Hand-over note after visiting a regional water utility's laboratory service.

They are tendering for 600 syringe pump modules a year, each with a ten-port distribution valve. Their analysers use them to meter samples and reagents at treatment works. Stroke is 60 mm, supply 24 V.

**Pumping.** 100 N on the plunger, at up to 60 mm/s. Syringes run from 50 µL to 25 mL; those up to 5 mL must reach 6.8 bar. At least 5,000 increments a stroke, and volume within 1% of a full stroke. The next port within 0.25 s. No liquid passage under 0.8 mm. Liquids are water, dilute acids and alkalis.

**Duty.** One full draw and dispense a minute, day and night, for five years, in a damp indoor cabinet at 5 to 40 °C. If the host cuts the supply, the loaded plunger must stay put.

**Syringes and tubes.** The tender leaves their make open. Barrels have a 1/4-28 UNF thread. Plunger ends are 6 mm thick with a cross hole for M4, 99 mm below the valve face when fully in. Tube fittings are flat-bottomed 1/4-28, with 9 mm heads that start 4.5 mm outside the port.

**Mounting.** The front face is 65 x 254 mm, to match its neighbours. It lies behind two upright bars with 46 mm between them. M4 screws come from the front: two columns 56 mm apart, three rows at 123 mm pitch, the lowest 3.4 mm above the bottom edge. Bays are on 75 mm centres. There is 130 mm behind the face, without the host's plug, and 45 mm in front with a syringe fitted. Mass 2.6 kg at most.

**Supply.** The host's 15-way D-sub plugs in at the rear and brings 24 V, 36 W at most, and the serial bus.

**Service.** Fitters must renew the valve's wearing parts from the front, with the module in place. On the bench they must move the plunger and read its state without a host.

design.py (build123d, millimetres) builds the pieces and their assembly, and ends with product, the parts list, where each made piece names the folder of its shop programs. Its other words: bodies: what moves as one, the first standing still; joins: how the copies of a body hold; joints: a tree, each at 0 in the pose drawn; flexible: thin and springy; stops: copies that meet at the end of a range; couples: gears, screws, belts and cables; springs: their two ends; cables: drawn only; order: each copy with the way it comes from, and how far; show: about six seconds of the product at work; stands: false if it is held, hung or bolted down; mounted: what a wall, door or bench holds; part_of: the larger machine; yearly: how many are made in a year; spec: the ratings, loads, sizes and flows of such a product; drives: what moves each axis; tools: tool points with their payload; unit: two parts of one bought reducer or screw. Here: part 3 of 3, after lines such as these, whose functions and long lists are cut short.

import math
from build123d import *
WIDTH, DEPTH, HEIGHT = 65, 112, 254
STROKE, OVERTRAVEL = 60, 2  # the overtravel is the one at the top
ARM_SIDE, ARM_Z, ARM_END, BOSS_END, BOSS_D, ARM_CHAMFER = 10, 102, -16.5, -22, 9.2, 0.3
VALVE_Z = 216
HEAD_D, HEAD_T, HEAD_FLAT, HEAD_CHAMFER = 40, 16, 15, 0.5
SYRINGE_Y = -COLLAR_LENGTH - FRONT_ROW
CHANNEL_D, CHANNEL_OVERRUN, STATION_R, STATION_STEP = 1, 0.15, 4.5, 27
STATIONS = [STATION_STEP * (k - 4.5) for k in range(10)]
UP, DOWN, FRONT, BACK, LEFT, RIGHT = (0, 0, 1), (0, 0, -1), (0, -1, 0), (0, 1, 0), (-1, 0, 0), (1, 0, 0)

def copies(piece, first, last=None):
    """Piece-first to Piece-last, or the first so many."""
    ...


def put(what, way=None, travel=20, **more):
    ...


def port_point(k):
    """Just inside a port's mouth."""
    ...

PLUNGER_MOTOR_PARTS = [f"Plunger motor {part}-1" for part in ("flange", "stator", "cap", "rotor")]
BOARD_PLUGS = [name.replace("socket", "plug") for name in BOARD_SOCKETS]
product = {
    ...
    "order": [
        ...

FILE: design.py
        put(["Upper bearing outer ring-2", "Upper bearing inner ring-2"], UP, 30),
        put("Bearing retainer-1", UP), put(copies("Retainer screw", 2), UP), put("Disc spacer-1", UP, 25), put("Encoder disc-1", path=[[0, 0, 11], [0, 40, 0]]),
        put("Lock nut washer-1", UP), put("Lock nut-1", UP),
        put("Encoder sensor-1", BACK), put(copies("Small screw", 5, 6), UP), put("Home sensor-1", path=[[0, 0, 3.5], [0, 20, 0]]), put(copies("Small screw", 3, 4), BACK),
        # The slack belt goes up with the screw's pulley and over the motor's plain one; the motor is drawn back with 70 N and its screws are tightened.
        put(PLUNGER_MOTOR_PARTS, UP, 30), put("Motor pulley-1", DOWN, 25), put("Pulley set screw-1", RIGHT, 30),
        put("@belt", DOWN, 25), put("Pulley set screw-2", BACK, 10), put(copies("Motor screw", 4), UP, 60), put(copies("Motor nut", 4), DOWN, 30),
        put("@valve drive", BACK), put(copies("Frame screw", 5, 8), BACK, 30),
        put("@valve body", FRONT, 30), put(copies("Collar screw", 3), FRONT), put("Rotor pad-1", FRONT), put("Valve rotor-1", FRONT), put("Face O-ring-1", FRONT),
        put("@head", FRONT), put(copies("Head washer", 3), FRONT), put(copies("Head screw", 3), FRONT, 30),
        put("@chassis", LEFT, 50), put(copies("Pan screw", 2), LEFT), put("@board", LEFT), put(copies("Pan screw", 3, 7), LEFT), put(BOARD_PLUGS, RIGHT, 10),
        put("Bottom cover-1", DOWN), put(copies("Cover screw", 17, 20), DOWN), put("@top", UP), put(copies("Cover screw", 15, 16), UP),
        put("@left", LEFT, 40), put(copies("Cover screw", 3), LEFT), put(copies("Cover screw", 4, 7), BACK),
        put("Right cover-1", RIGHT, 40), put(copies("Cover screw", 8, 10), RIGHT), put(copies("Cover screw", 11, 14), BACK),
        put("Thumbscrew-1", FRONT),
    ],
    "show": [
        {"move": {"valve": 2 * STATION_STEP}, "seconds": 0.5},
        {"move": {"plunger": -STROKE}, "seconds": 2},
        {"move": {"valve": 6 * STATION_STEP}, "seconds": 0.7},
        {"move": {"plunger": -STROKE / 2}, "seconds": 1},
        {"move": {"valve": 9 * STATION_STEP}, "seconds": 0.6},
        {"move": {"plunger": 0}, "seconds": 1},
    ],
    "stands": False, "mounted": ["Front plate-1"], "part_of": "laboratory analyser",
    "spec": {
        "size": [WIDTH, None, HEIGHT], "grams": 2200, "volts": 24, "watts": 36,
        "mates": [["Valve head-1", "1/4-28"], ["Base-1", "NEMA 23"], ["Front plate-1", "M4"]],
        "work": [{"drive": "plunger motor", "by": "motor", "out": "plunger", "travel": STROKE, "newtons": 100, "rated": 330}],
        "loads": [{"on": "Thumbscrew-1", "newtons": 100, "way": DOWN, "at": [0, SYRINGE_Y, ARM_Z]},
                  {"on": "Valve head-1", "newtons": 100, "way": UP, "at": [0, SYRINGE_Y, VALVE_Z - HEAD_FLAT]}],
        "flows": [{"of": "water", "bar": 6.8, "in": port_point(0), "out": port_point(-1), "open": {"valve": 0}, "shut": {"valve": -180 - STATIONS[0]}, "bore": 0.8}],
    },
}
